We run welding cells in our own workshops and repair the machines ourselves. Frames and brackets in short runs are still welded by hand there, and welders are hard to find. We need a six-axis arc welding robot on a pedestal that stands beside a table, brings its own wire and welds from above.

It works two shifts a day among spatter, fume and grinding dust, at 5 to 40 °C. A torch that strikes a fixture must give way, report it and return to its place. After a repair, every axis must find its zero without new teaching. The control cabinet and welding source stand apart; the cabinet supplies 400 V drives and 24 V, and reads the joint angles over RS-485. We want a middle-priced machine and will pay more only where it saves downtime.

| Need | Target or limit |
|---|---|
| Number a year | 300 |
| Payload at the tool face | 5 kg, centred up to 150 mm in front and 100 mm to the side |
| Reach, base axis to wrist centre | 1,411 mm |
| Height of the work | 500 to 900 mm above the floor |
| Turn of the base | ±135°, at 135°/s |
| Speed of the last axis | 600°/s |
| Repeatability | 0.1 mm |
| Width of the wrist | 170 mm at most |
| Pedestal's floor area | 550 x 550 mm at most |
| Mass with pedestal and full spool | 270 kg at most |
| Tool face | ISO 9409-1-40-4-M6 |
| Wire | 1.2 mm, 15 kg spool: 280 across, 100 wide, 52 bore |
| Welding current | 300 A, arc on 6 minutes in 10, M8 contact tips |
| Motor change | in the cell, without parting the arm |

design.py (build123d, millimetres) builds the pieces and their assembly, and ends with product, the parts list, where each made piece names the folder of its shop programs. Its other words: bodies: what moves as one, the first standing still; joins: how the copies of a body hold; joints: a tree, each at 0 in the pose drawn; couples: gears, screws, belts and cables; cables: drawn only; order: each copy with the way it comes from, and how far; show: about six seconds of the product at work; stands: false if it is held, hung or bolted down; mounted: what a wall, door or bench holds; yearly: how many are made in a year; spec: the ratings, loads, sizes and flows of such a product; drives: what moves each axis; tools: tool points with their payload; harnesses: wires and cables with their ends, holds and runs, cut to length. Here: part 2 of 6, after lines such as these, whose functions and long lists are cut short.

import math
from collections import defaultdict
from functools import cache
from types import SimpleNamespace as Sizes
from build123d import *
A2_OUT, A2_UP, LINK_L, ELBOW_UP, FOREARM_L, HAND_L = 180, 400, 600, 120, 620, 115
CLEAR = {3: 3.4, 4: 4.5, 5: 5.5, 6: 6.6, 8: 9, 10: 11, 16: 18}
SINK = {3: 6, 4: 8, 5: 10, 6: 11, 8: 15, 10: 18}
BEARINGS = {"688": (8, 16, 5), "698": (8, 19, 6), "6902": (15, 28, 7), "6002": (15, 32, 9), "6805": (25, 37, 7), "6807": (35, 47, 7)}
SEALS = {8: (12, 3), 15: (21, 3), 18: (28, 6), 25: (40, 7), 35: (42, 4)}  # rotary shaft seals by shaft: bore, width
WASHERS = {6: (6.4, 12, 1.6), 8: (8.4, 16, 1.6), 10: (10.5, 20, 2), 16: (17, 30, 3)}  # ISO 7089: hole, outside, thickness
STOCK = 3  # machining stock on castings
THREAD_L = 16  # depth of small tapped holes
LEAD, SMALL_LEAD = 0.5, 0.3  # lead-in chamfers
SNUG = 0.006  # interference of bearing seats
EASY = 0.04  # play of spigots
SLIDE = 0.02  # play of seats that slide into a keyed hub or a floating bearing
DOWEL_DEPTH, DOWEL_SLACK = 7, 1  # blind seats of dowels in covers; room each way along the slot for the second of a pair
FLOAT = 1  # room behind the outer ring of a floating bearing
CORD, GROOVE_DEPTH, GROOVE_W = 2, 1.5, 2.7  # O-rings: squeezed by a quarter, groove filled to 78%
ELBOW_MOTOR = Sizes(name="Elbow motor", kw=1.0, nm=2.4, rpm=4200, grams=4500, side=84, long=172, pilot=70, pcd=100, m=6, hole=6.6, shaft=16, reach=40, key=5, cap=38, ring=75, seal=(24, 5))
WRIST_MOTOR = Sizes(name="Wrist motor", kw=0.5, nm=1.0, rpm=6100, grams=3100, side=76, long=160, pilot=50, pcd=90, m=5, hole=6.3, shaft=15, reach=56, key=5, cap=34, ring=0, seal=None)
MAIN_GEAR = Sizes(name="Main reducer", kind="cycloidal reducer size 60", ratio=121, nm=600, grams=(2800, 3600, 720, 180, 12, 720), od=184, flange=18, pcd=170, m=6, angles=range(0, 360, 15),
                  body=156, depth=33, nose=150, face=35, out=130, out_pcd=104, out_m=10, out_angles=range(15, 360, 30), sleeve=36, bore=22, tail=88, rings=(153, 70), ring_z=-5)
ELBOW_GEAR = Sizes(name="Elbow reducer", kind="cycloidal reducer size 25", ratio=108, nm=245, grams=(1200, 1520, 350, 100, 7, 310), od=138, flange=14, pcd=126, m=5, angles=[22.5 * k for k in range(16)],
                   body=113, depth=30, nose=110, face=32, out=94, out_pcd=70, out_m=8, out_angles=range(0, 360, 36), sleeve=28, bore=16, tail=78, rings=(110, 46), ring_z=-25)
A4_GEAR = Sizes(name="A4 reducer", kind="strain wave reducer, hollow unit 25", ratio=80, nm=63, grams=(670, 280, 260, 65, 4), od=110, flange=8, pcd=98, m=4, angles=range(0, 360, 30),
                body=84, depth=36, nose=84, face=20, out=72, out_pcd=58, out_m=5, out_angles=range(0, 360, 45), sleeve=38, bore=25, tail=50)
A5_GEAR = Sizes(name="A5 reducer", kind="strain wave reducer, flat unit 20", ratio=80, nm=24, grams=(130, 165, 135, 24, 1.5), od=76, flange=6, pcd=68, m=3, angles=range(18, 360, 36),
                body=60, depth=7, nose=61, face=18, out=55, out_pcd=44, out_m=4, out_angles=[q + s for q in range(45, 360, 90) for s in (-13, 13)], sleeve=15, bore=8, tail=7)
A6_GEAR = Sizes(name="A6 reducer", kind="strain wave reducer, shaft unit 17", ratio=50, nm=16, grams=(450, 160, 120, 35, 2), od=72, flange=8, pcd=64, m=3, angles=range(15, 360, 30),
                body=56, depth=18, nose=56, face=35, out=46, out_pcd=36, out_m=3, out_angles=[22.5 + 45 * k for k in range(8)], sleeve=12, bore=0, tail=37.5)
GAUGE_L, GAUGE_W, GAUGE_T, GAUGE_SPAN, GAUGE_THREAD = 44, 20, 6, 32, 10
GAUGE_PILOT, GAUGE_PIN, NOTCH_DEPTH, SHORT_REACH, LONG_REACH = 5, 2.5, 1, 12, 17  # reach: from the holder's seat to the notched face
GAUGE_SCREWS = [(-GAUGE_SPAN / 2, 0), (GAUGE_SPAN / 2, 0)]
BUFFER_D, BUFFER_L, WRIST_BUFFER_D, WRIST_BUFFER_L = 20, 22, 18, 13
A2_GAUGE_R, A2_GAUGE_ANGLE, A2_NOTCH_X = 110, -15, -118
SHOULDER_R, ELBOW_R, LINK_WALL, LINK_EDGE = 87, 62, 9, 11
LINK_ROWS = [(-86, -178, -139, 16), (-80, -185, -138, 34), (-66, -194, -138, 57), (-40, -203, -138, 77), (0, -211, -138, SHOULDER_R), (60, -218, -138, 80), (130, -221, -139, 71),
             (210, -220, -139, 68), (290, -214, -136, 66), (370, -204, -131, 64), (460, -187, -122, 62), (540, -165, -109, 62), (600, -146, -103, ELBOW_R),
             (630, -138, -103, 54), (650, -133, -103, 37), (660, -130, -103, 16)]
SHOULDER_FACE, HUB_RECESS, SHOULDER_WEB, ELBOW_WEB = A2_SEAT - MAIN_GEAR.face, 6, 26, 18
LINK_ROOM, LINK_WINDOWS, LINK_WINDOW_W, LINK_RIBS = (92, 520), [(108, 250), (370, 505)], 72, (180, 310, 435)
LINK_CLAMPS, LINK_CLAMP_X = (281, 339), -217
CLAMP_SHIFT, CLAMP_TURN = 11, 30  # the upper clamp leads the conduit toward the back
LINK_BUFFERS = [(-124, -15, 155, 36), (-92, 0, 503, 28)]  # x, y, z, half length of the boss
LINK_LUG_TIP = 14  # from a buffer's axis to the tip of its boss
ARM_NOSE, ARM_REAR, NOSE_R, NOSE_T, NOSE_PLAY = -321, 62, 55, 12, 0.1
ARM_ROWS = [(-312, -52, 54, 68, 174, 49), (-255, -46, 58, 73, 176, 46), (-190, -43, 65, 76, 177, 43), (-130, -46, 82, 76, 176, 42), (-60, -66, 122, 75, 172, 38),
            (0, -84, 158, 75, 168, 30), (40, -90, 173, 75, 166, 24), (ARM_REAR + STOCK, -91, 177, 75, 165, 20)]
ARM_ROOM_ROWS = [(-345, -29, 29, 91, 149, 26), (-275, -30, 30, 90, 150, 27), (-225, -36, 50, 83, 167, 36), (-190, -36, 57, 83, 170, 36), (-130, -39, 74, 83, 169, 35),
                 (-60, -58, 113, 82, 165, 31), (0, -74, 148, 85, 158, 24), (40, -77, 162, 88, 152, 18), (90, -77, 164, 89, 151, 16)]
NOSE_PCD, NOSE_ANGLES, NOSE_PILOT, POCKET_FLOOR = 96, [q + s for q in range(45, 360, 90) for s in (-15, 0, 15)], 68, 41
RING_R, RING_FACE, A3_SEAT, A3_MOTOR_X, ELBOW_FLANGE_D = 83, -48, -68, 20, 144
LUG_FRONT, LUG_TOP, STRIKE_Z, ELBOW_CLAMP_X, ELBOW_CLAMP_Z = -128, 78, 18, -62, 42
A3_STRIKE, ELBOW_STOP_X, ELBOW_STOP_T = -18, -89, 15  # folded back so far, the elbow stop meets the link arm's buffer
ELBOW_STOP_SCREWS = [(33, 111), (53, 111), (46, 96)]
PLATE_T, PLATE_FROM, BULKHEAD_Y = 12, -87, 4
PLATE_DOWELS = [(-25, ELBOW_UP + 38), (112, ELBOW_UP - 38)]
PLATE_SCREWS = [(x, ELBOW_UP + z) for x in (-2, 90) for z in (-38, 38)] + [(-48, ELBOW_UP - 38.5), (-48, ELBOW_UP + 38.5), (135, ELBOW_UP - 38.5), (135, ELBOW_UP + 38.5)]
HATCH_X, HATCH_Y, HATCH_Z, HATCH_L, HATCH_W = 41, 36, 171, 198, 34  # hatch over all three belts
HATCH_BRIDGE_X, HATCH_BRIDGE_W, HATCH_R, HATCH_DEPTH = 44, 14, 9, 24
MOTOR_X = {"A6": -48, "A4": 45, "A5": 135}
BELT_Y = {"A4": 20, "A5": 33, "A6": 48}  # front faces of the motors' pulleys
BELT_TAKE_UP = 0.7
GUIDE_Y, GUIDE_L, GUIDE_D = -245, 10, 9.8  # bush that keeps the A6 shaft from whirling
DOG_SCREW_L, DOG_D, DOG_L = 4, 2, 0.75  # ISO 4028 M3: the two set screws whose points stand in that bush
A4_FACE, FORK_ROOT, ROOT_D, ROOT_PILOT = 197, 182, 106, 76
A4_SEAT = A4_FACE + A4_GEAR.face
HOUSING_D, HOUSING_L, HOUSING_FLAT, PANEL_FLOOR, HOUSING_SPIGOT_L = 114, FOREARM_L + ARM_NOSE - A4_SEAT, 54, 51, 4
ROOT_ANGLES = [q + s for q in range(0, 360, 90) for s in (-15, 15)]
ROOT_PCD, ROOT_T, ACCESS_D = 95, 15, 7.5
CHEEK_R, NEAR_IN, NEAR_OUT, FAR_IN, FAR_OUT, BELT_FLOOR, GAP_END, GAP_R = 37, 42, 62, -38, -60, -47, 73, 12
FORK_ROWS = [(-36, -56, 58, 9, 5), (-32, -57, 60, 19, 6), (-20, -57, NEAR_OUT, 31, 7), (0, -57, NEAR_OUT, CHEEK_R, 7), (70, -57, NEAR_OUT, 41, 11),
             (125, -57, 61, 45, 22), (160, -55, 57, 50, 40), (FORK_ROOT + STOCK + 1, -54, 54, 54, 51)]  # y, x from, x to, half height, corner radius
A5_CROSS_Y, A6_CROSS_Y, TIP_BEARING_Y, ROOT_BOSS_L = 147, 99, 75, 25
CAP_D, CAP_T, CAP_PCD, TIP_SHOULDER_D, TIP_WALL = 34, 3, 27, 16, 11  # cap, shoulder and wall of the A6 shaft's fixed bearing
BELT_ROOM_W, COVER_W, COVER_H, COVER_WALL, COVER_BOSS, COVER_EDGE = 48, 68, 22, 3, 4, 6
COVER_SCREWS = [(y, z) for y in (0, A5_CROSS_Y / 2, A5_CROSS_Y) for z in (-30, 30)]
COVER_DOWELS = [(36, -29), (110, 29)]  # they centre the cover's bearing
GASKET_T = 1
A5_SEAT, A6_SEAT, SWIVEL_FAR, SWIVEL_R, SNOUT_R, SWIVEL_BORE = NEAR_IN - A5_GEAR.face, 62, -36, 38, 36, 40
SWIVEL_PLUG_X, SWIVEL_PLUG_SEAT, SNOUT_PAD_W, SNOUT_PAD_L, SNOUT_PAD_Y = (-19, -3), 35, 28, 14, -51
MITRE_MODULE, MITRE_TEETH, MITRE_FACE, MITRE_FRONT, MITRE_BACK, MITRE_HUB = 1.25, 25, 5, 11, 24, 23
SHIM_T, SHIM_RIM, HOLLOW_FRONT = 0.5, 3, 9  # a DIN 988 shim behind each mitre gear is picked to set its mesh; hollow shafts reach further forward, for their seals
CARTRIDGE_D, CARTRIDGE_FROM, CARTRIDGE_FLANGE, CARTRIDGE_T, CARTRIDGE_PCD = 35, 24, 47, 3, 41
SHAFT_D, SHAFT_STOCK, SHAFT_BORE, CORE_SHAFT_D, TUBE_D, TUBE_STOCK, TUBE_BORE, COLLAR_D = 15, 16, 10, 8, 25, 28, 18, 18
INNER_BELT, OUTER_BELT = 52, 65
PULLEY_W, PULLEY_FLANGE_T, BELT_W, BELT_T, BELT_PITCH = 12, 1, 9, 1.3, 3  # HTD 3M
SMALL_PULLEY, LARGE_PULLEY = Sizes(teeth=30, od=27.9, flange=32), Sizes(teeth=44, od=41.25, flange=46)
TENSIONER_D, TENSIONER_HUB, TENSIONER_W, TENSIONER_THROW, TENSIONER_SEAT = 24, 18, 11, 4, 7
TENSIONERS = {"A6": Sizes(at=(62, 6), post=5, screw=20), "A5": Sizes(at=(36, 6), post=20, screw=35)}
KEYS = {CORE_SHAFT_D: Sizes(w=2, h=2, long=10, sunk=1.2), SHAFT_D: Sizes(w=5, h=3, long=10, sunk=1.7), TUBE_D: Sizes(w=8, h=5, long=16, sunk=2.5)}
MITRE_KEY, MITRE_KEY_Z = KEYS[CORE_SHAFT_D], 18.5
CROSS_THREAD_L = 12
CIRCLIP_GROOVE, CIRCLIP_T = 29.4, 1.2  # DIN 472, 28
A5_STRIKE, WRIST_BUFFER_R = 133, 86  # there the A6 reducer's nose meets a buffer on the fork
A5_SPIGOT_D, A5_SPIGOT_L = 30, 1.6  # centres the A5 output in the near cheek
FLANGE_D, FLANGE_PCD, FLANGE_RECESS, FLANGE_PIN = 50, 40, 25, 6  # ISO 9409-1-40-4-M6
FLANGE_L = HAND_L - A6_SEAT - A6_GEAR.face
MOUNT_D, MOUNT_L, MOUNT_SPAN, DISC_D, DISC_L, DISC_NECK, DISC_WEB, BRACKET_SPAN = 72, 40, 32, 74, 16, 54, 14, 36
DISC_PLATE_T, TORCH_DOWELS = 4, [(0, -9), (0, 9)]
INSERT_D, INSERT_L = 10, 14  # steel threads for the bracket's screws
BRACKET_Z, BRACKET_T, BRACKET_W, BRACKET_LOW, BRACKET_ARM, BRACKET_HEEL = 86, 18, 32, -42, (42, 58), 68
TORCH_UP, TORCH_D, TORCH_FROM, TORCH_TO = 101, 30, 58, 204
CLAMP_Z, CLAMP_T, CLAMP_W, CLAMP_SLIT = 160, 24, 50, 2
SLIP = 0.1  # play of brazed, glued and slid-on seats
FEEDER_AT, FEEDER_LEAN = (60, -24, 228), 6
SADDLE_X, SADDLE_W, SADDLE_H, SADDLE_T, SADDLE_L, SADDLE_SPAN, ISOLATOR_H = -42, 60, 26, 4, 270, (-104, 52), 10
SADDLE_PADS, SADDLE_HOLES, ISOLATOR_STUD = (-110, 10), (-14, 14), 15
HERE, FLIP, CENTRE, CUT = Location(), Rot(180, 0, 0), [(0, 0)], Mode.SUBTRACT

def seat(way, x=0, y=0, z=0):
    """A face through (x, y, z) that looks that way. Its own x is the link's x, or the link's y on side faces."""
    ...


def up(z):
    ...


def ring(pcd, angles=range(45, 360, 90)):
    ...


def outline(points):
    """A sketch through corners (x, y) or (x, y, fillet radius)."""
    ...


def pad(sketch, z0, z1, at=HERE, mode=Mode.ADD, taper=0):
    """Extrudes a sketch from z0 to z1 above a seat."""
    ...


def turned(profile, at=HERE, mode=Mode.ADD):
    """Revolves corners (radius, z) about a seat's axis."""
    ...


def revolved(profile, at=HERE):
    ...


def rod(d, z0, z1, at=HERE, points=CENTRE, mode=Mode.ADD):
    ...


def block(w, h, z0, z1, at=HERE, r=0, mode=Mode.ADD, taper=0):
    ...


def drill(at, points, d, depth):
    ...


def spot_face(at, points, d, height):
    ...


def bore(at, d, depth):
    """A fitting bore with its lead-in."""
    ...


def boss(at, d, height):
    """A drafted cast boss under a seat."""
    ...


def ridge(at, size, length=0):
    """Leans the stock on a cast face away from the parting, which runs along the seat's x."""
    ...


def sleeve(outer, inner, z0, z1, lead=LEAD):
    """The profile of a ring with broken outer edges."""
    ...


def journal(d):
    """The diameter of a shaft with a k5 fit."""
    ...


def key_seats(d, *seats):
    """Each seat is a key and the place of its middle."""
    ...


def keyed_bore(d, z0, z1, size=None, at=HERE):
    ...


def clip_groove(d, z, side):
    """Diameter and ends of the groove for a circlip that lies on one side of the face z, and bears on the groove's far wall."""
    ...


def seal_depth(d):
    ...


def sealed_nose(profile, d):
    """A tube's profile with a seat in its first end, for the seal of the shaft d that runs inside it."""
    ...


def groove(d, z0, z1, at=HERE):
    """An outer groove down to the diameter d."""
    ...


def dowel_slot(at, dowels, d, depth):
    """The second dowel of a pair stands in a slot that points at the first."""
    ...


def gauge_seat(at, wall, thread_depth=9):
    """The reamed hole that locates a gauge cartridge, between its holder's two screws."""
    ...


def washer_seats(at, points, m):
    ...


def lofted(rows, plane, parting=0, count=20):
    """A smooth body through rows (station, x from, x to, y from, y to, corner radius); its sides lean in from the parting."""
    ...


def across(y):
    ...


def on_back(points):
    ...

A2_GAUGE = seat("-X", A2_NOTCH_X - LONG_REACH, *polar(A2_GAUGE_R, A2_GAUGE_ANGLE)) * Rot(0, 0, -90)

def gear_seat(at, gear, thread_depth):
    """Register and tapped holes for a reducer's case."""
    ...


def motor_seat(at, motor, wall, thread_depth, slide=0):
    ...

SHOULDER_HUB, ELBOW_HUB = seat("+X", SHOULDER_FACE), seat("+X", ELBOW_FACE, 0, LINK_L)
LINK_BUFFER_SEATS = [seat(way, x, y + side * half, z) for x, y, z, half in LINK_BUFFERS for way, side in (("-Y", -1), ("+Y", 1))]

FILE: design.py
LINK_CLAMP_SEATS = [seat("-X", LINK_CLAMP_X, k * CLAMP_SHIFT, z) * Rot(0, 0, k * CLAMP_TURN) for k, z in enumerate(LINK_CLAMPS)]
CLAMP_SCREWS, CLAMP_H, CLAMP_PLATE_T, ELBOW_CLAMP_THREAD_L = [(-24, 0), (24, 0)], 44, 3, 19  # split conduit clamps


@cache
def link_skin():
    with BuildPart() as link:
        block(22, GAUGE_L + 6, 50, A2_GAUGE_R + 9, seat("+Y", A2_NOTCH_X - 10.5, 0, A2_GAUGE.position.Z), r=3, taper=1.5)  # ear for the A2 gauge
        rod(2 * A2_GAUGE_R + 32, -30, 30, SHOULDER_HUB, mode=Mode.INTERSECT)
        add(lofted([(z, x0, x1, -half, half, LINK_EDGE) for z, x0, x1, half in LINK_ROWS], up, count=56))
        turned([(0, HUB_RECESS + STOCK + 1), (79, HUB_RECESS + STOCK + 1), (80, -4, 6), (84, -14), (70, -22), (0, -22)], SHOULDER_HUB)
        turned([(0, HUB_RECESS + STOCK + 1), (56, HUB_RECESS + STOCK + 1), (58, -8), (50, -14), (0, -14)], ELBOW_HUB)
        for hub, size, length in ((SHOULDER_HUB, 240, -76), (ELBOW_HUB, 120, 0)):
            ridge(hub * up(HUB_RECESS) * Rot(0, 0, 90), size, length)
        for x, y, z, half in LINK_BUFFERS:
            lug = outline([(x - 34, z - 24), (x + LINK_LUG_TIP, z - 13, 12), (x + LINK_LUG_TIP, z + 13, 12), (x - 34, z + 24)])
            pad(lug, 0, half - y, across(0), taper=1.5)
            pad(lug, 0, -half - y, across(0), taper=1.5)
        bridge = outline([(LINK_CLAMP_X - STOCK, LINK_CLAMPS[0] - 20, 4), (LINK_CLAMP_X - STOCK, LINK_CLAMPS[1] + 20, 4), (-196, LINK_CLAMPS[1] + 26), (-200, LINK_CLAMPS[0] - 26)])
        for side in (1, -1):
            pad(bridge, 0, side * 39, across(0), taper=2)
    return link.part


@cache
def link_cores():
    """The ribbed room with its two windows, and the screw pockets of both hubs."""
    low, high = LINK_ROOM
    with BuildPart() as core:
        add(lofted([(z, x0 + LINK_WALL, x1 - LINK_WALL, LINK_WALL - half, half - LINK_WALL, 6) for z, x0, x1, half in LINK_ROWS[4:-3]], up))
        block(200, high - low, -100, 100, seat("-Y", -170, 0, (low + high) / 2), mode=Mode.INTERSECT)
        for z in LINK_RIBS:
            block(90, LINK_WALL - 1, -100, 100, seat("-Y", -125 + (z - LINK_RIBS[0]) / 12, 0, z), r=3, mode=CUT)
        block(76, 100, -20, 0, seat("-X", LINK_CLAMP_X, 0, sum(LINK_CLAMPS) / 2), r=10, mode=CUT)
        for z0, z1 in LINK_WINDOWS:
            block(LINK_WINDOW_W, z1 - z0, 178 if z0 < LINK_CLAMPS[0] else 156, 255, seat("-X", z=(z0 + z1) / 2), r=30)
        turned([(0, -LINK_WALL), (32, -LINK_WALL, 5), (39, -SHOULDER_WEB - 2, 3), (65, -SHOULDER_WEB - 2, 3), (66, -125), (0, -125)], SHOULDER_HUB)
        turned([(0, -LINK_WALL), (19, -LINK_WALL, 4), (24, -ELBOW_WEB - 2, 3), (46, -ELBOW_WEB - 2, 3), (47, -95), (0, -95)], ELBOW_HUB)
    return core.part


def make_link_arm():
    with BuildPart() as link:
        add(link_skin())
        add(link_cores(), mode=CUT)
        for hub, gear, web in ((SHOULDER_HUB, MAIN_GEAR, SHOULDER_WEB), (ELBOW_HUB, ELBOW_GEAR, ELBOW_WEB)):
            screws = ring(gear.out_pcd, gear.out_angles)
            spot_face(hub * up(HUB_RECESS), CENTRE, gear.out + 36, STOCK + 2)
            bore(hub * up(HUB_RECESS), gear.out, HUB_RECESS)
            drill(hub, screws, CLEAR[gear.out_m], web)
            washer_seats(hub * up(-web), screws, gear.out_m)
        block(GAUGE_L + 16, GAUGE_W + 12, 0, 8, A2_GAUGE * Pos(0, 4), mode=CUT)
        gauge_seat(A2_GAUGE, 18, 18)
        for at in LINK_BUFFER_SEATS:
            drill(at, CENTRE, 6, THREAD_L)
        block(90, 130, 0, 6, seat("-X", LINK_CLAMP_X, 0, sum(LINK_CLAMPS) / 2 + 8), r=12, mode=CUT)
        for at in LINK_CLAMP_SEATS:
            drill(at, CLAMP_SCREWS, 6, 16)
    return link.part


# ================================================================ forearm
A3_GEAR_SEAT = seat("-X", A3_SEAT)
NOSE_FACE, REAR_FACE = seat("-Y", 0, ARM_NOSE, ELBOW_UP), seat("+Y", y=ARM_REAR)
ON_FOREARM = Pos(*FEEDER_AT) * Rot(FEEDER_LEAN, 0, 0)
SADDLE_SEATS = [ON_FOREARM * Pos(SADDLE_X, y, -ISOLATOR_H - SADDLE_H) for y in SADDLE_PADS]
SADDLE_SCREWS = [(x, 0) for x in SADDLE_HOLES]
ELBOW_CLAMP_SEAT = seat("-Y", ELBOW_CLAMP_X, LUG_FRONT, ELBOW_CLAMP_Z) * Rot(0, 0, 90)
BUNDLE_CLIP = seat("-Z", 78, -4, 70)
ARM_EARTH = seat("+X", RING_FACE + 2, -86, 40)
HATCH_SEAT = Pos(HATCH_X, HATCH_Y, HATCH_Z)
HATCH_SCREWS = [(-(HATCH_L + HATCH_BRIDGE_W) / 2, 0), (HATCH_BRIDGE_X, 0), ((HATCH_L + HATCH_BRIDGE_W) / 2, 0)]
HATCH_WINDOWS = [((a + b) / 2, b - a - HATCH_BRIDGE_W) for (a, _), (b, _) in zip(HATCH_SCREWS, HATCH_SCREWS[1:])]
ELBOW_STOP_SEAT = seat("-X", ELBOW_STOP_X)
STRIKE_FACE = Rot(90 - A3_STRIKE, 0, 0) * up(-LINK_L) * LINK_BUFFER_SEATS[3] * up(BUFFER_L)


def make_elbow_stop():
    face = [(*tuple((STRIKE_FACE * Pos(0, s)).position)[1:], 3) for s in (-12, 12)]
    with BuildPart() as stop:
        pad(outline([(18, ELBOW_UP + 4, 6), (20, 98, 6), (38, 80, 6), *face, (ARM_REAR + 8, ELBOW_UP + 4, 6)]), ELBOW_STOP_X - ELBOW_STOP_T, ELBOW_STOP_X, seat("+X"))
        spot_face(ELBOW_STOP_SEAT, on_back(ELBOW_STOP_SCREWS), CLEAR[8], ELBOW_STOP_T)
    return stop.part


@cache
def forearm_skin():
    """The flaring tube, with the ring of the A3 reducer and its stop lug beneath."""
    with BuildPart() as arm:
        add(lofted(ARM_ROWS, across, ELBOW_UP))
        for angle in range(45, 360, 90):  # pockets for the wrist's screws
            pad(outline([(POCKET_FLOOR, 0), (POCKET_FLOOR, -44, 8), (70, -64), (70, 0)]), -40, 40, NOSE_FACE * Rot(0, 0, angle) * across(0), CUT)
        rod(2 * NOSE_R, -NOSE_T, STOCK + 1, NOSE_FACE)
        ridge(NOSE_FACE, 2 * NOSE_R + 4)
        ridge(REAR_FACE * Pos(MOTOR_X["A4"], -ELBOW_UP), 100, 200)
        with BuildSketch() as web:
            Circle(RING_R)
            add(outline([(-RING_R + 3, -20), (-RING_R - 6, 6, 10), (LUG_FRONT + 8, 8, 4), (LUG_FRONT + 8, LUG_TOP, 4), (-60, ELBOW_UP), (58, ELBOW_UP), (56, 0)]))
            Circle(ELBOW_GEAR.body / 2 - STOCK, mode=CUT)
        pad(web.sketch, A3_SEAT - 2, RING_FACE + 2, seat("+X"))
        block(26, LUG_TOP - 6, -79, -42, seat("+X", 0, LUG_FRONT + 13, LUG_TOP / 2 + 4), r=6)
        block(36, 36, -94, -60, seat("+X", 0, LUG_FRONT + 20, STRIKE_Z + 18), r=5)  # meets the link arm's buffer
        for at in SADDLE_SEATS:
            x, y, z = at.position
            block(SADDLE_W, 28, 150, z + STOCK + 1, Pos(x, y), r=12, taper=3)
        block(HATCH_L + 34, HATCH_W + 18, 150, HATCH_Z + 2, Pos(HATCH_X, HATCH_Y), r=14, taper=3)
        boss(BUNDLE_CLIP, 18, 12)
        pad(outline([(22, ELBOW_UP), (24, 100, 6), (38, 84, 6), (ARM_REAR + 1, 84), (ARM_REAR + 1, ELBOW_UP)]), ELBOW_STOP_X - STOCK, ELBOW_STOP_X + 9, seat("+X"))
    return arm.part


@cache
def forearm_core():
    with BuildPart() as core:
        add(lofted(ARM_ROOM_ROWS, across, ELBOW_UP))
        block(54, 16, 60, 190, Pos(0, BULKHEAD_Y - 6), r=6, mode=CUT)  # pillar for the rear bearing of the shafts
    return core.part


def make_forearm():
    with BuildPart() as arm:
        add(forearm_skin())
        add(forearm_core(), mode=CUT)
        spot_face(NOSE_FACE, CENTRE, 2 * NOSE_R + 10, STOCK + 2)
        bore(NOSE_FACE, NOSE_PILOT, 5)
        drill(NOSE_FACE, ring(NOSE_PCD, NOSE_ANGLES), CLEAR[5], NOSE_T)
        block(300, 104, 0, STOCK, seat("+Y", 43, ARM_REAR, ELBOW_UP), mode=CUT)
        block(70, 100, 0, STOCK + 1, ELBOW_STOP_SEAT * Pos(42, -ELBOW_UP), mode=CUT)
        drill(ELBOW_STOP_SEAT, on_back(ELBOW_STOP_SCREWS), 8, 26)
        drill(REAR_FACE, on_back(PLATE_SCREWS), 5, 16)
        drill(REAR_FACE, on_back(PLATE_DOWELS), 4, 9)
        bulkhead = seat("+Y", 0, BULKHEAD_Y, ELBOW_UP)
        spot_face(bulkhead, CENTRE, 42, STOCK)
        bore(bulkhead, BEARINGS["6805"][1], BEARINGS["6805"][2] + FLOAT)
        drill(bulkhead, CENTRE, 33, 16)
        spot_face(A3_GEAR_SEAT, CENTRE, ELBOW_FLANGE_D + 4, 2)
        spot_face(seat("+X", RING_FACE), CENTRE, ELBOW_FLANGE_D + 4, 2)
        bore(A3_GEAR_SEAT, ELBOW_GEAR.body, RING_FACE - A3_SEAT)
        drill(A3_GEAR_SEAT, ring(ELBOW_GEAR.pcd, ELBOW_GEAR.angles), CLEAR[5], RING_FACE - A3_SEAT)
        drill(ARM_EARTH, CENTRE, 5, 26)
        drill(ELBOW_CLAMP_SEAT, CLAMP_SCREWS, 6, ELBOW_CLAMP_THREAD_L)
        for at in SADDLE_SEATS:
            block(SADDLE_W + 4, 44, 0, 10, at, mode=CUT)
            drill(at, SADDLE_SCREWS, 6, 15)
        block(HATCH_L + 36, HATCH_W + 20, 0, 2, HATCH_SEAT, r=14, mode=CUT)
        for x, length in HATCH_WINDOWS:
            block(length, HATCH_W, -HATCH_DEPTH, 0, HATCH_SEAT * Pos(x, 0), r=HATCH_R, mode=CUT)
        drill(HATCH_SEAT, HATCH_SCREWS, 4, 11)
        drill(BUNDLE_CLIP, CENTRE, 6, 18)
    return arm.part


def make_belt_hatch():
    with BuildPart() as hatch:
        block(HATCH_L + 28, HATCH_W + 12, 0, 2, r=12)
        drill(up(2), HATCH_SCREWS, CLEAR[4], 2)
    return hatch.part


ELBOW_FLANGE_L = A3_MOTOR_X - RING_FACE
ELBOW_FLANGE = [(ELBOW_GEAR.body / 2 + 0.7, 0), (ELBOW_FLANGE_D / 2 - 1, 0), (ELBOW_FLANGE_D / 2, 1), (ELBOW_FLANGE_D / 2, 28), (67, 33), (63, 34), (61, 52), (59, 54), (59, ELBOW_FLANGE_L - 1),
                (58, ELBOW_FLANGE_L), (ELBOW_MOTOR.pilot / 2 + LEAD, ELBOW_FLANGE_L), (ELBOW_MOTOR.pilot / 2, ELBOW_FLANGE_L - LEAD), (ELBOW_MOTOR.pilot / 2, 46), (54, 27), (54, 11),
                (ELBOW_GEAR.body / 2, 11), (ELBOW_GEAR.body / 2, 2)]
ELBOW_FLAT = seat("+X", 68, 0, 21)
A3_GAUGE, *ELBOW_PLUGS = [Rot(0, 0, angle) * ELBOW_FLAT for angle in (-80, 180, -20)]
GAUGE_RING_SEAT, GAUGE_RING_CORD, GAUGE_RING_DEPTH = 8.5, 1.5, 1.25  # O-ring round the A3 gauge


def make_elbow_flange():
    """Closes the A3 reducer's oil room and carries the motor; the O-ring of the reducer's spigot seals in its bore."""
    with BuildPart() as flange:
        turned(ELBOW_FLANGE)
        drill(FLIP, ring(ELBOW_GEAR.pcd, ELBOW_GEAR.angles), ELBOW_GEAR.m, 14)
        drill(up(ELBOW_FLANGE_L), ring(ELBOW_MOTOR.pcd), ELBOW_MOTOR.m, 18)
        for at in (A3_GAUGE, *ELBOW_PLUGS):
            block(60, GAUGE_W + 6, 0, 5, at * Pos(0, 2), mode=CUT)
        for at in ELBOW_PLUGS:
            drill(at, CENTRE, 8, 16)
        gauge_seat(A3_GAUGE, 16)
        drill(A3_GAUGE, CENTRE, GAUGE_RING_SEAT, GAUGE_RING_DEPTH)
    return flange.part


PLATE_SIDE, PLATE_SIDE_THREAD_L = seat("+X", ARM_ROWS[-1][2], 0, PLATE_T / 2), 14


def make_motor_plate():
    _, _, x1, z0, z1, r = ARM_ROWS[-1]
    top = Pos(0, ELBOW_UP, PLATE_T)
    with BuildPart() as plate:
        block(x1 - PLATE_FROM, z1 - z0, 0, PLATE_T, Pos((PLATE_FROM + x1) / 2, 0), r=r - 2)
        for x in MOTOR_X.values():
            motor_seat(Pos(x, 0, PLATE_T), WRIST_MOTOR, PLATE_T, PLATE_T, BELT_TAKE_UP)
        drill(top, on_back(PLATE_SCREWS), CLEAR[5], PLATE_T)
        drill(top, on_back(PLATE_SCREWS), SINK[5], 6)
        drill(top, on_back(PLATE_DOWELS[:1]), 4, PLATE_T)
        dowel_slot(Pos(0, ELBOW_UP) * FLIP, PLATE_DOWELS, 4, DOWEL_DEPTH)
        bore(FLIP, BEARINGS["688"][1], BEARINGS["688"][2] + 2 * FLOAT)
        drill(PLATE_SIDE, CENTRE, 5, PLATE_SIDE_THREAD_L)
    return plate.part


# The A5 and A6 shafts are each fixed both ways by the bearing at their mitre gear; their rear bearings float.
# The A4 tube is fixed by its reducer; its other bearing floats in the forearm.
# The A5 input shaft slides into its reducer's hub as far as a circlip; a wave washer behind its bearing in the belt cover keeps it there.
A4_PULLEY_END, MITRE_SEAT, SHORT_SPACER_L = BELT_Y["A4"] + PULLEY_W, MITRE_BACK + SHIM_T, INNER_BELT + BELT_FLOOR
A5_APEX, A6_APEX = A5_CROSS_Y - FOREARM_L, A6_CROSS_Y - FOREARM_L
A5_BEARINGS_Y = (A5_APEX + MITRE_SEAT + SHORT_SPACER_L, A4_PULLEY_END - BEARINGS["6002"][2])
A6_BEARINGS_Y = (TIP_BEARING_Y - FOREARM_L, ARM_REAR + FLOAT)

A4_TUBE_Y = (A4_SEAT + A4_GEAR.depth - 15 - FOREARM_L, A5_BEARINGS_Y[1] - FLOAT)
A5_TUBE_Y = (A5_APEX + HOLLOW_FRONT, BELT_Y["A5"] + PULLEY_W)
A6_SHAFT_Y = (GAP_END - FOREARM_L, A6_BEARINGS_Y[1] + BEARINGS["688"][2])
# The backs of the seals on the three shafts: in the gear housing's spigot, in the A4 tube's nose and in the A5 tube's nose.
SEALS_Y = {TUBE_D: ARM_NOSE + HOUSING_SPIGOT_L - LEAD, SHAFT_D: A4_TUBE_Y[0] + seal_depth(SHAFT_D), CORE_SHAFT_D: A5_TUBE_Y[0] + seal_depth(CORE_SHAFT_D)}
A4_SHOULDERS = (SEALS_Y[TUBE_D] + 2, BULKHEAD_Y - BEARINGS["6805"][2])
A5_SHOULDERS = (A4_TUBE_Y[0] + 7, A5_BEARINGS_Y[1])
# Circlips: the face that each backs, and the side on which it lies.
A5_CLIP = (A5_BEARINGS_Y[0] + BEARINGS["6902"][2], 1)
A6_CLIPS = {"nose": (A6_BEARINGS_Y[0], -1), "tip": (A6_BEARINGS_Y[0] + BEARINGS["698"][2], 1), "gear": (A6_APEX + MITRE_SEAT, 1), "rear": (A6_BEARINGS_Y[1], -1)}
A4_KEYS = [(KEYS[TUBE_D], z) for z in (A4_SEAT + A4_GEAR.tail - 12 - FOREARM_L, (BULKHEAD_Y + A4_TUBE_Y[1]) / 2)]
A5_KEYS = [(MITRE_KEY, A5_APEX + MITRE_KEY_Z), (KEYS[SHAFT_D], BELT_Y["A5"] + PULLEY_W / 2)]
A6_KEYS = [(MITRE_KEY, A6_APEX + MITRE_KEY_Z), (KEYS[CORE_SHAFT_D], BELT_Y["A6"] + PULLEY_W / 2)]
A5_INPUT_Z = (-A5_SEAT - 8, -FAR_OUT + GASKET_T + COVER_H - COVER_WALL + BEARINGS["688"][2])
A5_HUB_FACE = A5_GEAR.tail - A5_SEAT
A5_INPUT_CLIP, A5_INPUT_SEAT_D = (A5_HUB_FACE, 1), CORE_SHAFT_D - SLIDE  # the seat is f6 in the hub's H7
A5_INPUT_KEYS = [(KEYS[CORE_SHAFT_D], z) for z in (-A5_SEAT, OUTER_BELT + PULLEY_W / 2)]
GUIDE_BUSH = sleeve(GUIDE_D, CORE_SHAFT_D + SLIP, GUIDE_Y, GUIDE_Y + GUIDE_L, SMALL_LEAD)
GUIDE_SCREW_AXES = [seat(side, z=GUIDE_Y + GUIDE_L / 2) for side in ("+X", "-X")]


def stepped_tube(d, stock, inner, ends, shoulders):
    """The profile of a drawn tube with a seat of diameter d and a shoulder at each end."""
    plain, (front, rear) = sleeve(d, inner, *ends, SMALL_LEAD), shoulders
    return [*plain[:3], (d / 2, front), (stock / 2, front), (stock / 2, rear), (d / 2, rear), *plain[3:]]


def stepped_nose(profile, d, z):
    """A shaft's profile whose first end has the smaller diameter d as far as z."""
    r, start = profile[2]
    return [*profile[:2], (d / 2, start), (d / 2, z), (r, z), *profile[3:]]


def keyed_shaft(profile, d, keys, clips=()):
    with BuildPart() as shaft:
        turned(profile)
        key_seats(d, *keys)
        for place in clips:
            groove(*clip_groove(d, *place))
    return shaft.part


A4_TUBE = sealed_nose(stepped_tube(journal(TUBE_D), TUBE_STOCK, TUBE_BORE, A4_TUBE_Y, A4_SHOULDERS), SHAFT_D)
A5_TUBE = sealed_nose(stepped_tube(journal(SHAFT_D), SHAFT_STOCK, SHAFT_BORE, A5_TUBE_Y, A5_SHOULDERS), CORE_SHAFT_D)
A6_SHAFT = sleeve(journal(CORE_SHAFT_D), 0, *A6_SHAFT_Y, SMALL_LEAD)
A5_INPUT_SHAFT = stepped_nose(sleeve(journal(CORE_SHAFT_D), 0, *A5_INPUT_Z, SMALL_LEAD), A5_INPUT_SEAT_D, A5_HUB_FACE)


def make_a4_drive_tube():
    return keyed_shaft(A4_TUBE, TUBE_D, A4_KEYS)


def make_a5_drive_tube():
    with BuildPart() as tube:
        add(keyed_shaft(A5_TUBE, SHAFT_D, A5_KEYS, [A5_CLIP]))
        for at in GUIDE_SCREW_AXES:
            spot_face(at, CENTRE, 3, SHAFT_STOCK)
    return tube.part


def make_guide_bush():
    """Two set screws in the A5 tube centre it between their shoulders, and their points stand in its cross hole."""
    with BuildPart() as bush:
        turned(GUIDE_BUSH)
        rod(DOG_D + SLIP, -SHAFT_BORE, SHAFT_BORE, GUIDE_SCREW_AXES[0], mode=CUT)
    return bush.part


def make_a6_drive_shaft():
    """Circlips are the shoulders of its two bearings and its mitre gear."""
    return keyed_shaft(A6_SHAFT, CORE_SHAFT_D, A6_KEYS, A6_CLIPS.values())


def make_a5_input_shaft():
    return keyed_shaft(A5_INPUT_SHAFT, CORE_SHAFT_D, A5_INPUT_KEYS, [A5_INPUT_CLIP])


def pulley_sketch(size):
    with BuildSketch() as teeth:
        Circle(size.od / 2)
        with PolarLocations(size.od / 2 - 0.3, size.teeth):
            Circle(0.95, mode=CUT)
    return teeth.sketch


A4_PULLEY = [(TUBE_D / 2 + 0.3, BULKHEAD_Y), (14, BULKHEAD_Y), (14, BULKHEAD_Y + 1), (19, BULKHEAD_Y + 1), (19, BELT_Y["A4"] - 1), (LARGE_PULLEY.od / 2 + 1, BELT_Y["A4"] - 1),
             (LARGE_PULLEY.od / 2 + 1, A4_PULLEY_END), (BEARINGS["6002"][1] / 2 + LEAD, A4_PULLEY_END), (BEARINGS["6002"][1] / 2, A4_PULLEY_END - LEAD),
             (BEARINGS["6002"][1] / 2, A4_TUBE_Y[1]), (TUBE_D / 2, A4_TUBE_Y[1]), (TUBE_D / 2, BULKHEAD_Y + 0.3)]
# The A5 belt's pull stands still while the pulley turns; an O-ring in its bore keeps the bearing's outer ring from creeping
CREEP_RING_BORE, CREEP_RING_Y = 31, A4_PULLEY_END - BEARINGS["6002"][2] / 2
CREEP_GROOVE_D, CREEP_GROOVE = CREEP_RING_BORE + 2 * CORD, (CREEP_RING_Y - GROOVE_W / 2, CREEP_RING_Y + GROOVE_W / 2)


def make_a4_pulley():
    """The rear bearing of the A5 tube floats in it; the motor's pulley has the flanges."""
    with BuildPart() as pulley:
        pad(pulley_sketch(LARGE_PULLEY), BULKHEAD_Y, A4_PULLEY_END)
        turned(A4_PULLEY, mode=Mode.INTERSECT)
        keyed_bore(TUBE_D, BULKHEAD_Y, A4_PULLEY_END)
        rod(CREEP_GROOVE_D, *CREEP_GROOVE, mode=CUT)
    return pulley.part


# ================================================================ wrist
HOUSING_END, HOUSING_SEAL_R = -HOUSING_L - HOUSING_SPIGOT_L, SEALS[TUBE_D][0] / 2
HOUSING_SEAL_FLOOR = HOUSING_END + LEAD + SEALS[TUBE_D][1]
GEAR_HOUSING = [(A4_GEAR.body / 2 + LEAD, 0), (HOUSING_D / 2 - 2, 0), (HOUSING_D / 2, -2), (HOUSING_D / 2, 16 - HOUSING_L), (NOSE_R, 10 - HOUSING_L), (NOSE_R, -HOUSING_L),
                ((NOSE_PILOT - NOSE_PLAY) / 2, -HOUSING_L), ((NOSE_PILOT - NOSE_PLAY) / 2, HOUSING_END + LEAD), (NOSE_PILOT / 2 - LEAD, HOUSING_END), (HOUSING_SEAL_R + LEAD, HOUSING_END),
                (HOUSING_SEAL_R, HOUSING_END + LEAD), (HOUSING_SEAL_R, HOUSING_SEAL_FLOOR), (HOUSING_SEAL_R - 2, HOUSING_SEAL_FLOOR), (HOUSING_SEAL_R - 2, 8 - HOUSING_L), (28, 8 - HOUSING_L),
                (39, 19 - HOUSING_L), (39, -A4_GEAR.depth - 1), (A4_GEAR.body / 2, -A4_GEAR.depth - 1), (A4_GEAR.body / 2, -LEAD)]
A4_GAUGE = Rot(0, 0, 25) * seat("+X", A4_GEAR.out / 2 + LONG_REACH, 0, -30)
# Gear housing, fork and swivel housing are each filled through plugs of their own, and shut by lip seals on every shaft and flange sealant on every fixed face.
HOUSING_PLUG = seat("-Y", 0, -HOUSING_FLAT + 2, -42)
HOUSING_PANEL = Rot(0, 0, -48) * seat("+X", PANEL_FLOOR, 0, -38)


def make_gear_housing():
    """Holds the A4 reducer on the forearm's nose."""
    with BuildPart() as housing:
        turned(GEAR_HOUSING)
        drill(HERE, ring(A4_GEAR.pcd, A4_GEAR.angles), A4_GEAR.m, 14)
        drill(HERE, ring(ROOT_PCD, ROOT_ANGLES), ACCESS_D, HOUSING_L)  # the fork's screws go in through these
        drill(seat("-Z", z=-HOUSING_L), ring(NOSE_PCD, NOSE_ANGLES), 5, 14)
        block(60, GAUGE_W + 6, 0, 5, A4_GAUGE, mode=CUT)
        block(60, 36, 0, 8, HOUSING_PANEL, mode=CUT)
        block(18, 42, 2, 8, HOUSING_PLUG, r=7, mode=CUT)
        gauge_seat(A4_GAUGE, 13)
        spot_face(HOUSING_PLUG, CENTRE, 15, 6)
        drill(HOUSING_PLUG, CENTRE, 8, 15)
    return housing.part


ROOT_SEAT_TOP = A4_FACE - FOREARM_L - A5_BEARINGS_Y[0]
ROOT_SEAT_FLOOR, ROOT_GROOVE = ROOT_SEAT_TOP - BEARINGS["6902"][2], (ROOT_SEAT_TOP, ROOT_SEAT_TOP + CIRCLIP_T + 0.1)
ROOT_RING = [(12, 0), (A4_GEAR.out / 2, 0), (A4_GEAR.out / 2, -1.5), (A4_GEAR.out / 2 + LEAD, -2), (41, -2), (41, 0), (ROOT_D / 2 - LEAD, 0), (ROOT_D / 2, LEAD), (ROOT_D / 2, ROOT_T - LEAD),
             (ROOT_D / 2 - LEAD, ROOT_T), ((ROOT_PILOT - EASY) / 2, ROOT_T), ((ROOT_PILOT - EASY) / 2, ROOT_T + 2.5), (ROOT_PILOT / 2 - LEAD, ROOT_T + 3), (19, ROOT_T + 3),
             (19, ROOT_BOSS_L), (14 + LEAD, ROOT_BOSS_L), (14, ROOT_BOSS_L - LEAD), (14, ROOT_SEAT_FLOOR), (12, ROOT_SEAT_FLOOR)]


def make_root_ring():
    """Joins the fork to the A4 output and holds the fixed bearing of the A5 tube between a shoulder and a circlip."""
    screws = ring(A4_GEAR.out_pcd, A4_GEAR.out_angles)
    with BuildPart() as root:
        turned(ROOT_RING)
        rod(CIRCLIP_GROOVE, *ROOT_GROOVE, mode=CUT)
        spot_face(up(9), screws, SINK[5], ROOT_T)
        drill(up(9), screws, CLEAR[5], 9)
        drill(up(ROOT_T), ring(ROOT_PCD, ROOT_ANGLES), CLEAR[4], ROOT_T)
    return root.part


ROOT_FACE, COVER_SEAT, CHEEK_SEAT = seat("+Y", y=FORK_ROOT), seat("-X", FAR_OUT), seat("+X", NEAR_IN + 14)
CROSS_AXES = [seat("-X", y=y) for y in (0, A6_CROSS_Y, A5_CROSS_Y)]
BELT_FLOOR_SEAT, GAP_FLOOR = seat("-X", BELT_FLOOR), across(GAP_END)
SIDE_PAD = seat("+X", NEAR_OUT + 1, 127)
FORK_PLUGS = [seat("-Z", -24, 110, -43), Rot(0, 40, 0) * seat("-Z", 0, 146, -54)]  # to fill and to vent the gear room
WRIST_BUFFER_SEATS = [Rot(side * A5_STRIKE, 0, 0) * seat(way, 0, -WRIST_BUFFER_R, -side * (A6_GEAR.nose / 2 + WRIST_BUFFER_L)) for way, side in (("+Z", 1), ("-Z", -1))]
TENSIONER_HATCH = Pos(*TENSIONERS["A5"].at, COVER_H) * Pos(0, -TENSIONER_THROW)


@cache
def fork_skin():
    with BuildPart() as fork:
        add(lofted([(y, x0, x1, -half, half, r) for y, x0, x1, half, r in FORK_ROWS], across, count=36))
        block(A5_CROSS_Y + COVER_W, COVER_W, -24, STOCK + 1, COVER_SEAT * Pos(A5_CROSS_Y / 2, 0), r=COVER_W / 2)
        ridge(COVER_SEAT, COVER_W + 4, 2 * FORK_ROOT)
        ridge(ROOT_FACE, ROOT_D + 10)
        for side in (1, -1):
            pad(outline([(-44, 84, 6), (42, 84, 6), (24, 166, 8), (-44, 166, 6)]), 0, side * 46.5, taper=3)
        pad(outline([(7, 0), (6.4, 21, 6), (-6.4, 21, 6), (-7, 0), (-6.4, -21, 6), (6.4, -21, 6)]), -12, STOCK + 1, SIDE_PAD)
        ridge(SIDE_PAD, 46)
        ridge(across(FORK_ROWS[0][0] + STOCK + 0.5), 32, 2 * ROOT_D)
        block(44, 22, -1.5, 6, seat("-Z", -4, 141, -46.5), r=6, mode=CUT)  # field of the type plate
        gap, x = NEAR_IN - FAR_IN - 2 * STOCK, (NEAR_IN + FAR_IN) / 2
        for side in (1, -1):
            block(gap, 2 * (GAP_END - STOCK), 0, side * 60, Pos(x, 0), r=10, mode=CUT, taper=-1.5)
            # Room for the hand and its gauge at each end of A5.
            block(gap - 1, 36, 0, side * 72, Pos(x, GAP_END - 9, side * 6) * Rot(-side * 36, 0, 0) * Pos(0, -18), r=12, mode=CUT, taper=-1.8)
            block(24, 42, side * 21, side * 50, Pos(NEAR_IN - 3, 38), r=5, mode=CUT, taper=-2)
    return fork.part


@cache
def fork_core():
    with BuildPart() as core:  # the gear room
        turned([(0, 50), (35, 50), (35, -40, 20), (31, -72, 20), (25, -92, 10), (17, GAP_END + TIP_WALL - FORK_ROOT, 3), (0, GAP_END + TIP_WALL - FORK_ROOT)], ROOT_FACE)
    return core.part


def make_fork():
    cheek_screws = ring(A5_GEAR.out_pcd, A5_GEAR.out_angles)
    with BuildPart() as fork:
        add(fork_skin())
        add(fork_core(), mode=CUT)
        block(NEAR_IN - FAR_IN, 2 * GAP_END, -60, 60, Pos((NEAR_IN + FAR_IN) / 2, 0), r=GAP_R, mode=CUT)
        spot_face(ROOT_FACE, CENTRE, 2 * ROOT_D, STOCK + 1)
        bore(ROOT_FACE, ROOT_PILOT, 4)
        drill(ROOT_FACE, ring(ROOT_PCD, ROOT_ANGLES), 4, 14)
        drill(ROOT_FACE, CENTRE, TIP_SHOULDER_D, FORK_ROOT - GAP_END)
        bore(GAP_FLOOR, BEARINGS["698"][1], TIP_BEARING_Y + BEARINGS["698"][2] - GAP_END)
        drill(GAP_FLOOR, ring(CAP_PCD), 3, 8)
        spot_face(COVER_SEAT, CENTRE, 400, STOCK + 1)
        block(A5_CROSS_Y + BELT_ROOM_W, BELT_ROOM_W, FAR_OUT - BELT_FLOOR, 0, COVER_SEAT * Pos(A5_CROSS_Y / 2, 0), r=BELT_ROOM_W / 2, mode=CUT)
        drill(COVER_SEAT, COVER_SCREWS, 3, 11)
        drill(COVER_SEAT, COVER_DOWELS, 4, 9)
        drill(BELT_FLOOR_SEAT, [unit.at for unit in TENSIONERS.values()], 4, FAR_IN - BELT_FLOOR + 1)
        for axis in CROSS_AXES:
            bore(axis * up(-BELT_FLOOR), CARTRIDGE_D, 36)
            drill(axis * up(-BELT_FLOOR), ring(CARTRIDGE_PCD), 3, 9)
        drill(seat("-X", NEAR_IN), CENTRE, A5_SPIGOT_D, A5_SPIGOT_L + 0.4)
        drill(CHEEK_SEAT, cheek_screws, CLEAR[4], 14)
        for angle in range(45, 360, 90):
            block(10, 20, 0, 10, CHEEK_SEAT * Rot(0, 0, angle) * Pos(A5_GEAR.out_pcd / 2 - 0.5, 0), r=5, mode=CUT)
        block(20, 50, 0, STOCK + 1, SIDE_PAD, mode=CUT)
        drill(SIDE_PAD, [(0, -14), (0, 14)], 5, 12)
        for at in FORK_PLUGS:
            spot_face(at, CENTRE, 15, 12)
            drill(at, CENTRE, 8, 32)
        for at in WRIST_BUFFER_SEATS:
            spot_face(at, CENTRE, WRIST_BUFFER_D + 2, 8)
            drill(at, CENTRE, 6, 24)
    return fork.part


CAP_SPIGOT_R, CAP_SPIGOT_END = (BEARINGS["698"][1] - EASY) / 2, GAP_END - TIP_BEARING_Y
BEARING_CAP = [(0, 1), (TIP_SHOULDER_D / 2, 1), (TIP_SHOULDER_D / 2, CAP_SPIGOT_END), (CAP_SPIGOT_R - SMALL_LEAD, CAP_SPIGOT_END), (CAP_SPIGOT_R, CAP_SPIGOT_END + SMALL_LEAD), (CAP_SPIGOT_R, 0),
               (CAP_D / 2, 0), (CAP_D / 2, CAP_T - SMALL_LEAD), (CAP_D / 2 - SMALL_LEAD, CAP_T), (0, CAP_T)]


def make_bearing_cap():
    """Holds the fixed bearing of the A6 shaft on its shoulder in the fork."""
    with BuildPart() as cap:
        turned(BEARING_CAP)
        drill(up(CAP_T), ring(CAP_PCD), CLEAR[3], CAP_T)
    return cap.part


def make_belt_cover():
    middle, inside = Pos(A5_CROSS_Y / 2, 0), COVER_H - COVER_WALL
    with BuildPart() as cover:
        block(A5_CROSS_Y + COVER_W, COVER_W, 0, COVER_H, middle, r=COVER_W / 2)
        fillet(cover.edges().group_by(Axis.Z)[-1], COVER_EDGE)
        rod(34, COVER_H, COVER_H + COVER_BOSS)
        block(A5_CROSS_Y + BELT_ROOM_W, BELT_ROOM_W, 0, inside, middle, r=BELT_ROOM_W / 2, mode=CUT)
        bore(seat("-Z", z=inside), BEARINGS["688"][1], BEARINGS["688"][2] + FLOAT)
        drill(up(COVER_H), COVER_SCREWS, CLEAR[3], COVER_H)
        spot_face(up(14), COVER_SCREWS, SINK[3], COVER_H)
        drill(FLIP, on_back(COVER_DOWELS[:1]), 4, DOWEL_DEPTH)
        dowel_slot(FLIP, on_back(COVER_DOWELS), 4, DOWEL_DEPTH)
        drill(TENSIONER_HATCH, CENTRE, 14, COVER_WALL)  # the A5 belt is tensioned through this hole, with the cover's bearing in place
    return cover.part


def make_cover_gasket():
    middle = Pos(A5_CROSS_Y / 2, 0)
    with BuildPart() as gasket:
        block(A5_CROSS_Y + COVER_W, COVER_W, 0, GASKET_T, middle, r=COVER_W / 2)
        block(A5_CROSS_Y + BELT_ROOM_W, BELT_ROOM_W, 0, GASKET_T, middle, r=BELT_ROOM_W / 2, mode=CUT)
        drill(up(GASKET_T), COVER_SCREWS, CLEAR[3], GASKET_T)
        drill(up(GASKET_T), COVER_DOWELS, CLEAR[4], GASKET_T)
    return gasket.part


A5_GEAR_SEAT, A6_GEAR_SEAT = seat("+X", A5_SEAT), seat("-Y", y=-A6_SEAT)
A5_GAUGE = seat("+Y", A5_SEAT - 4, A5_GEAR.out / 2 + SHORT_REACH) * Rot(0, 0, 90)
A6_GAUGE = seat("+X", A6_GEAR.out / 2 + SHORT_REACH, -51.5) * Rot(0, 0, -90)
SWIVEL_PLUGS = [seat("+Y", x, SWIVEL_PLUG_SEAT) for x in SWIVEL_PLUG_X]  # to fill and to vent the room of the mitre gears
SWIVEL_SEAL_DEPTH = BEARINGS["6807"][2] + seal_depth(CARTRIDGE_D)


@cache
def swivel_skin():
    with BuildPart() as swivel:
        turned([(0, SWIVEL_FAR - STOCK - 1), (SWIVEL_R - 2, SWIVEL_FAR - STOCK - 1), (SWIVEL_R, A5_SEAT + STOCK + 1), (0, A5_SEAT + STOCK + 1)], seat("+X"))
        for at in (A5_GEAR_SEAT, seat("-X", SWIVEL_FAR)):
            ridge(at, 2 * SWIVEL_R + 4)
        turned([(0, 20), (20, 20), (SNOUT_R - 4, 34, 10), (SNOUT_R, 42, 6), (SNOUT_R, A6_SEAT + STOCK + 1), (0, A6_SEAT + STOCK + 1)], across(0))
        ridge(A6_GEAR_SEAT, 2 * SNOUT_R + 6)
        for side in (1, -1):
            block(20, 20, 0, side * (GAUGE_L / 2 + 1), Pos(27, -52), r=3, taper=2)
            block(18, 22, 0, side * (GAUGE_L / 2 + 1), Pos(17, 32), r=3, taper=2)
        block(SNOUT_PAD_W, SNOUT_PAD_L, SNOUT_R - 6, SNOUT_R + 1, Pos(0, SNOUT_PAD_Y), r=4, taper=3)
    return swivel.part


def make_swivel_housing():
    far = seat("-X", SWIVEL_FAR)
    with BuildPart() as swivel:
        add(swivel_skin())
        spot_face(A5_GEAR_SEAT, CENTRE, A5_GEAR.od + 4, 20)
        spot_face(A6_GEAR_SEAT, CENTRE, 100, STOCK)
        spot_face(far, CENTRE, 100, STOCK)
        gear_seat(A5_GEAR_SEAT, A5_GEAR, 8.5)
        gear_seat(A6_GEAR_SEAT, A6_GEAR, 11)
        bore(far, *BEARINGS["6807"][1:])
        drill(far, CENTRE, SEALS[CARTRIDGE_D][0], SWIVEL_SEAL_DEPTH)
        drill(far, CENTRE, SWIVEL_BORE, A5_SEAT - SWIVEL_FAR)
        drill(A6_GEAR_SEAT, CENTRE, 35, A6_SEAT - 8)
        block(24, 50, 0, 4, seat("+X", A6_GAUGE.position.X, -52), mode=CUT)
        block(40, 60, 0, 10, A5_GEAR_SEAT * Pos(30, 0), mode=CUT)
        block(GAUGE_L + 16, GAUGE_W + 10, 0, 5, A5_GAUGE, mode=CUT)
        for at in (A5_GAUGE, A6_GAUGE):
            gauge_seat(at, SHORT_REACH - 1)
        for at in SWIVEL_PLUGS:
            spot_face(at, CENTRE, 13, 4)
            drill(at, CENTRE, 8, SWIVEL_PLUG_SEAT / 2)
    return swivel.part


BEARING_FROM = -BELT_FLOOR - 2 * BEARINGS["6902"][2]
TRUNNION_R = (CARTRIDGE_D - SLIDE) / 2  # g6, on which the hand's far bearing floats
CARTRIDGE = [(14 + LEAD, CARTRIDGE_FROM), (TRUNNION_R - LEAD, CARTRIDGE_FROM), (TRUNNION_R, CARTRIDGE_FROM + LEAD), (TRUNNION_R, -FAR_IN - 1),
             (CARTRIDGE_D / 2 + SNUG, -FAR_IN), (CARTRIDGE_D / 2 + SNUG, -BELT_FLOOR),
             (CARTRIDGE_FLANGE / 2, -BELT_FLOOR), (CARTRIDGE_FLANGE / 2, CARTRIDGE_T - BELT_FLOOR), (12, CARTRIDGE_T - BELT_FLOOR), (12, -BELT_FLOOR), (14, -BELT_FLOOR), (14, CARTRIDGE_FROM + LEAD)]


def make_bearing_cartridge():
    """Carries a cross shaft; the one on the A5 axis is also the hand's far trunnion."""
    with BuildPart() as cartridge:
        turned(CARTRIDGE)
        rod(CIRCLIP_GROOVE, BEARING_FROM - CIRCLIP_T - 0.1, BEARING_FROM, mode=CUT)
        drill(up(CARTRIDGE_T - BELT_FLOOR), ring(CARTRIDGE_PCD), CLEAR[3], CARTRIDGE_T)
    return cartridge.part


def cross_end(belt):
    return belt + PULLEY_W - PULLEY_FLANGE_T


def cross_keys(belt):
    return [(MITRE_KEY, MITRE_KEY_Z), (KEYS[SHAFT_D], belt + KEYS[SHAFT_D].long / 2)]


def cross_profile(belt, inner=0, front=MITRE_FRONT):
    """Its collar is the track of the cartridge's seal."""
    plain, r = sleeve(journal(SHAFT_D), inner, front, cross_end(belt), SMALL_LEAD), journal(SHAFT_D) / 2
    collar = [(r, MITRE_SEAT), (COLLAR_D / 2, MITRE_SEAT), (COLLAR_D / 2, BEARING_FROM - 1), (COLLAR_D / 2 - SMALL_LEAD, BEARING_FROM), (r, BEARING_FROM)]
    return [*plain[:3], *collar, *plain[3:]]


HOLLOW_CROSS_SHAFT = sealed_nose(cross_profile(INNER_BELT, SHAFT_BORE, HOLLOW_FRONT), CORE_SHAFT_D)
HOLLOW_SEAL_Z, CARTRIDGE_SEAL_Z = HOLLOW_FRONT + seal_depth(CORE_SHAFT_D), BEARING_FROM - CIRCLIP_T


def cross_shaft(belt):
    with BuildPart() as shaft:
        add(keyed_shaft(cross_profile(belt), SHAFT_D, cross_keys(belt)))
        drill(up(cross_end(belt)), CENTRE, 4, CROSS_THREAD_L)
    return shaft.part


def make_short_cross_shaft():
    return cross_shaft(INNER_BELT)


def make_long_cross_shaft():
    return cross_shaft(OUTER_BELT)


def make_hollow_cross_shaft():
    """The A5 input shaft runs through it."""
    return keyed_shaft(HOLLOW_CROSS_SHAFT, SHAFT_D, cross_keys(INNER_BELT))


def make_pulley_flange():
    """The outer flange of a wrist belt's driving pulley, screwed on after the belt; it also clamps pulley, spacer and bearings on their shaft."""
    with BuildPart() as flange:
        rod(SMALL_PULLEY.flange, 0, PULLEY_FLANGE_T)
        drill(up(PULLEY_FLANGE_T), CENTRE, 4.2, PULLEY_FLANGE_T)
    return flange.part


def spacer_profile(belt):
    return sleeve(COLLAR_D + 1, SHAFT_D + 0.2, -BELT_FLOOR, belt, lead=0.3)


def make_short_spacer():
    return revolved(spacer_profile(INNER_BELT))


def make_long_spacer():
    return revolved(spacer_profile(OUTER_BELT))


TOOL_FLANGE = [(0, -FLANGE_L), (A6_GEAR.out / 2, -FLANGE_L), (A6_GEAR.out / 2, -FLANGE_L - 1.5), (A6_GEAR.out / 2 + LEAD, -FLANGE_L - 2), (27, -FLANGE_L - 2), (27, -7), (FLANGE_D / 2, -7),
               (FLANGE_D / 2, -LEAD), (FLANGE_D / 2 - LEAD, 0), (FLANGE_RECESS / 2 + LEAD, 0), (FLANGE_RECESS / 2, -LEAD), (FLANGE_RECESS / 2, -6), (0, -6)]


def make_tool_flange():
    screws = ring(A6_GEAR.out_pcd, A6_GEAR.out_angles)
    with BuildPart() as flange:
        turned(TOOL_FLANGE)
        drill(HERE, ring(FLANGE_PCD), 6, 14)
        drill(HERE, [(0, FLANGE_PCD / 2)], FLANGE_PIN, 8)
        drill(HERE, screws, CLEAR[3], FLANGE_L)
        drill(HERE, screws, SINK[3], 8)
    return flange.part


def make_gauge_holder():
    """Carries the cartridge by which an axis finds its zero."""
    with BuildPart() as holder:
        block(GAUGE_L, GAUGE_W, 0, GAUGE_T, r=6)
        drill(up(GAUGE_T), GAUGE_SCREWS, CLEAR[4], GAUGE_T)
        drill(up(GAUGE_T), CENTRE, GAUGE_THREAD, GAUGE_T)
    return holder.part


# ================================================================ torch
MOUNT_SCREWS, BRACKET_SCREWS = [(-MOUNT_SPAN / 2, 0), (MOUNT_SPAN / 2, 0)], [(0, -BRACKET_SPAN / 2), (0, BRACKET_SPAN / 2)]
DISC_TO = BRACKET_Z - DISC_PLATE_T
INSULATING_DISC = [(0, MOUNT_L), (DISC_D / 2 - 1, MOUNT_L), (DISC_D / 2, MOUNT_L + 1), (DISC_D / 2, MOUNT_L + DISC_L - 2), (DISC_D / 2 - 2, MOUNT_L + DISC_L), (DISC_NECK / 2, MOUNT_L + DISC_L),
                   (DISC_NECK / 2, DISC_TO - LEAD), (DISC_NECK / 2 - LEAD, DISC_TO), (0, DISC_TO)]
CLAMP_FOOT = seat("-Y", 0, BRACKET_ARM[0], CLAMP_Z + CLAMP_T / 2)
CLAMP_SOLE = CLAMP_FOOT * up(BRACKET_ARM[0] - BRACKET_ARM[1])
CLAMP_FOOT_SCREWS, CLAMP_DOWELS = [(-9, -5), (9, 5)], [(-11, 7), (11, -7)]
TORCH_KEY_SEAT = seat("-Y", 0, -TORCH_D / 2, CLAMP_Z + CLAMP_T / 2)
PINCH_SEAT = seat("+X", 11, TORCH_UP + 22, CLAMP_Z + CLAMP_T / 2)


def make_insulating_disc():
    """A second barrier between the torch and the robot: the mount and the bracket each have screws and dowels of their own."""
    with BuildPart() as disc:
        turned(INSULATING_DISC)
        drill(up(DISC_TO), MOUNT_SCREWS, CLEAR[6], DISC_TO)
        spot_face(up(MOUNT_L + DISC_WEB), MOUNT_SCREWS, WASHERS[6][1] + 1, DISC_TO)
        drill(up(DISC_TO), BRACKET_SCREWS, INSERT_D, INSERT_L + 6)
        for at in (up(DISC_TO), seat("-Z", z=MOUNT_L)):
            drill(at, TORCH_DOWELS, 4, 10)
    return disc.part


def make_disc_plate():
    """Spreads the bracket's load over the disc, and keeps dust out of the pockets of the mount's screws."""
    with BuildPart() as plate:
        rod(DISC_NECK, 0, DISC_PLATE_T)
        drill(up(DISC_PLATE_T), BRACKET_SCREWS, CLEAR[6], DISC_PLATE_T)
        drill(up(DISC_PLATE_T), TORCH_DOWELS, CLEAR[4], DISC_PLATE_T)
    return plate.part

def make_torch_bracket():
    low, high = BRACKET_ARM
    front, end = BRACKET_Z + BRACKET_T, CLAMP_Z + CLAMP_T
    with BuildPart() as bracket:
        pad(outline([(BRACKET_LOW, BRACKET_Z), (low + 6, BRACKET_Z, 6), (high - 4, BRACKET_HEEL), (high, BRACKET_HEEL), (high, end), (low, end), (low, front + 14, 6), (low - 16, front, 6),
                     (BRACKET_LOW, front)]), -BRACKET_W / 2, BRACKET_W / 2, seat("+X"))
        drill(up(front), BRACKET_SCREWS, CLEAR[6], BRACKET_T)
        drill(up(front), BRACKET_SCREWS, SINK[6], 7)
        drill(up(front), CENTRE, 5, BRACKET_T)
        drill(up(front), TORCH_DOWELS, 4, BRACKET_T)
        drill(CLAMP_FOOT, CLAMP_FOOT_SCREWS, CLEAR[5], high - low)
        drill(CLAMP_FOOT, CLAMP_FOOT_SCREWS, SINK[5], 6)
        drill(CLAMP_FOOT, CLAMP_DOWELS, 4, high - low)
    return bracket.part
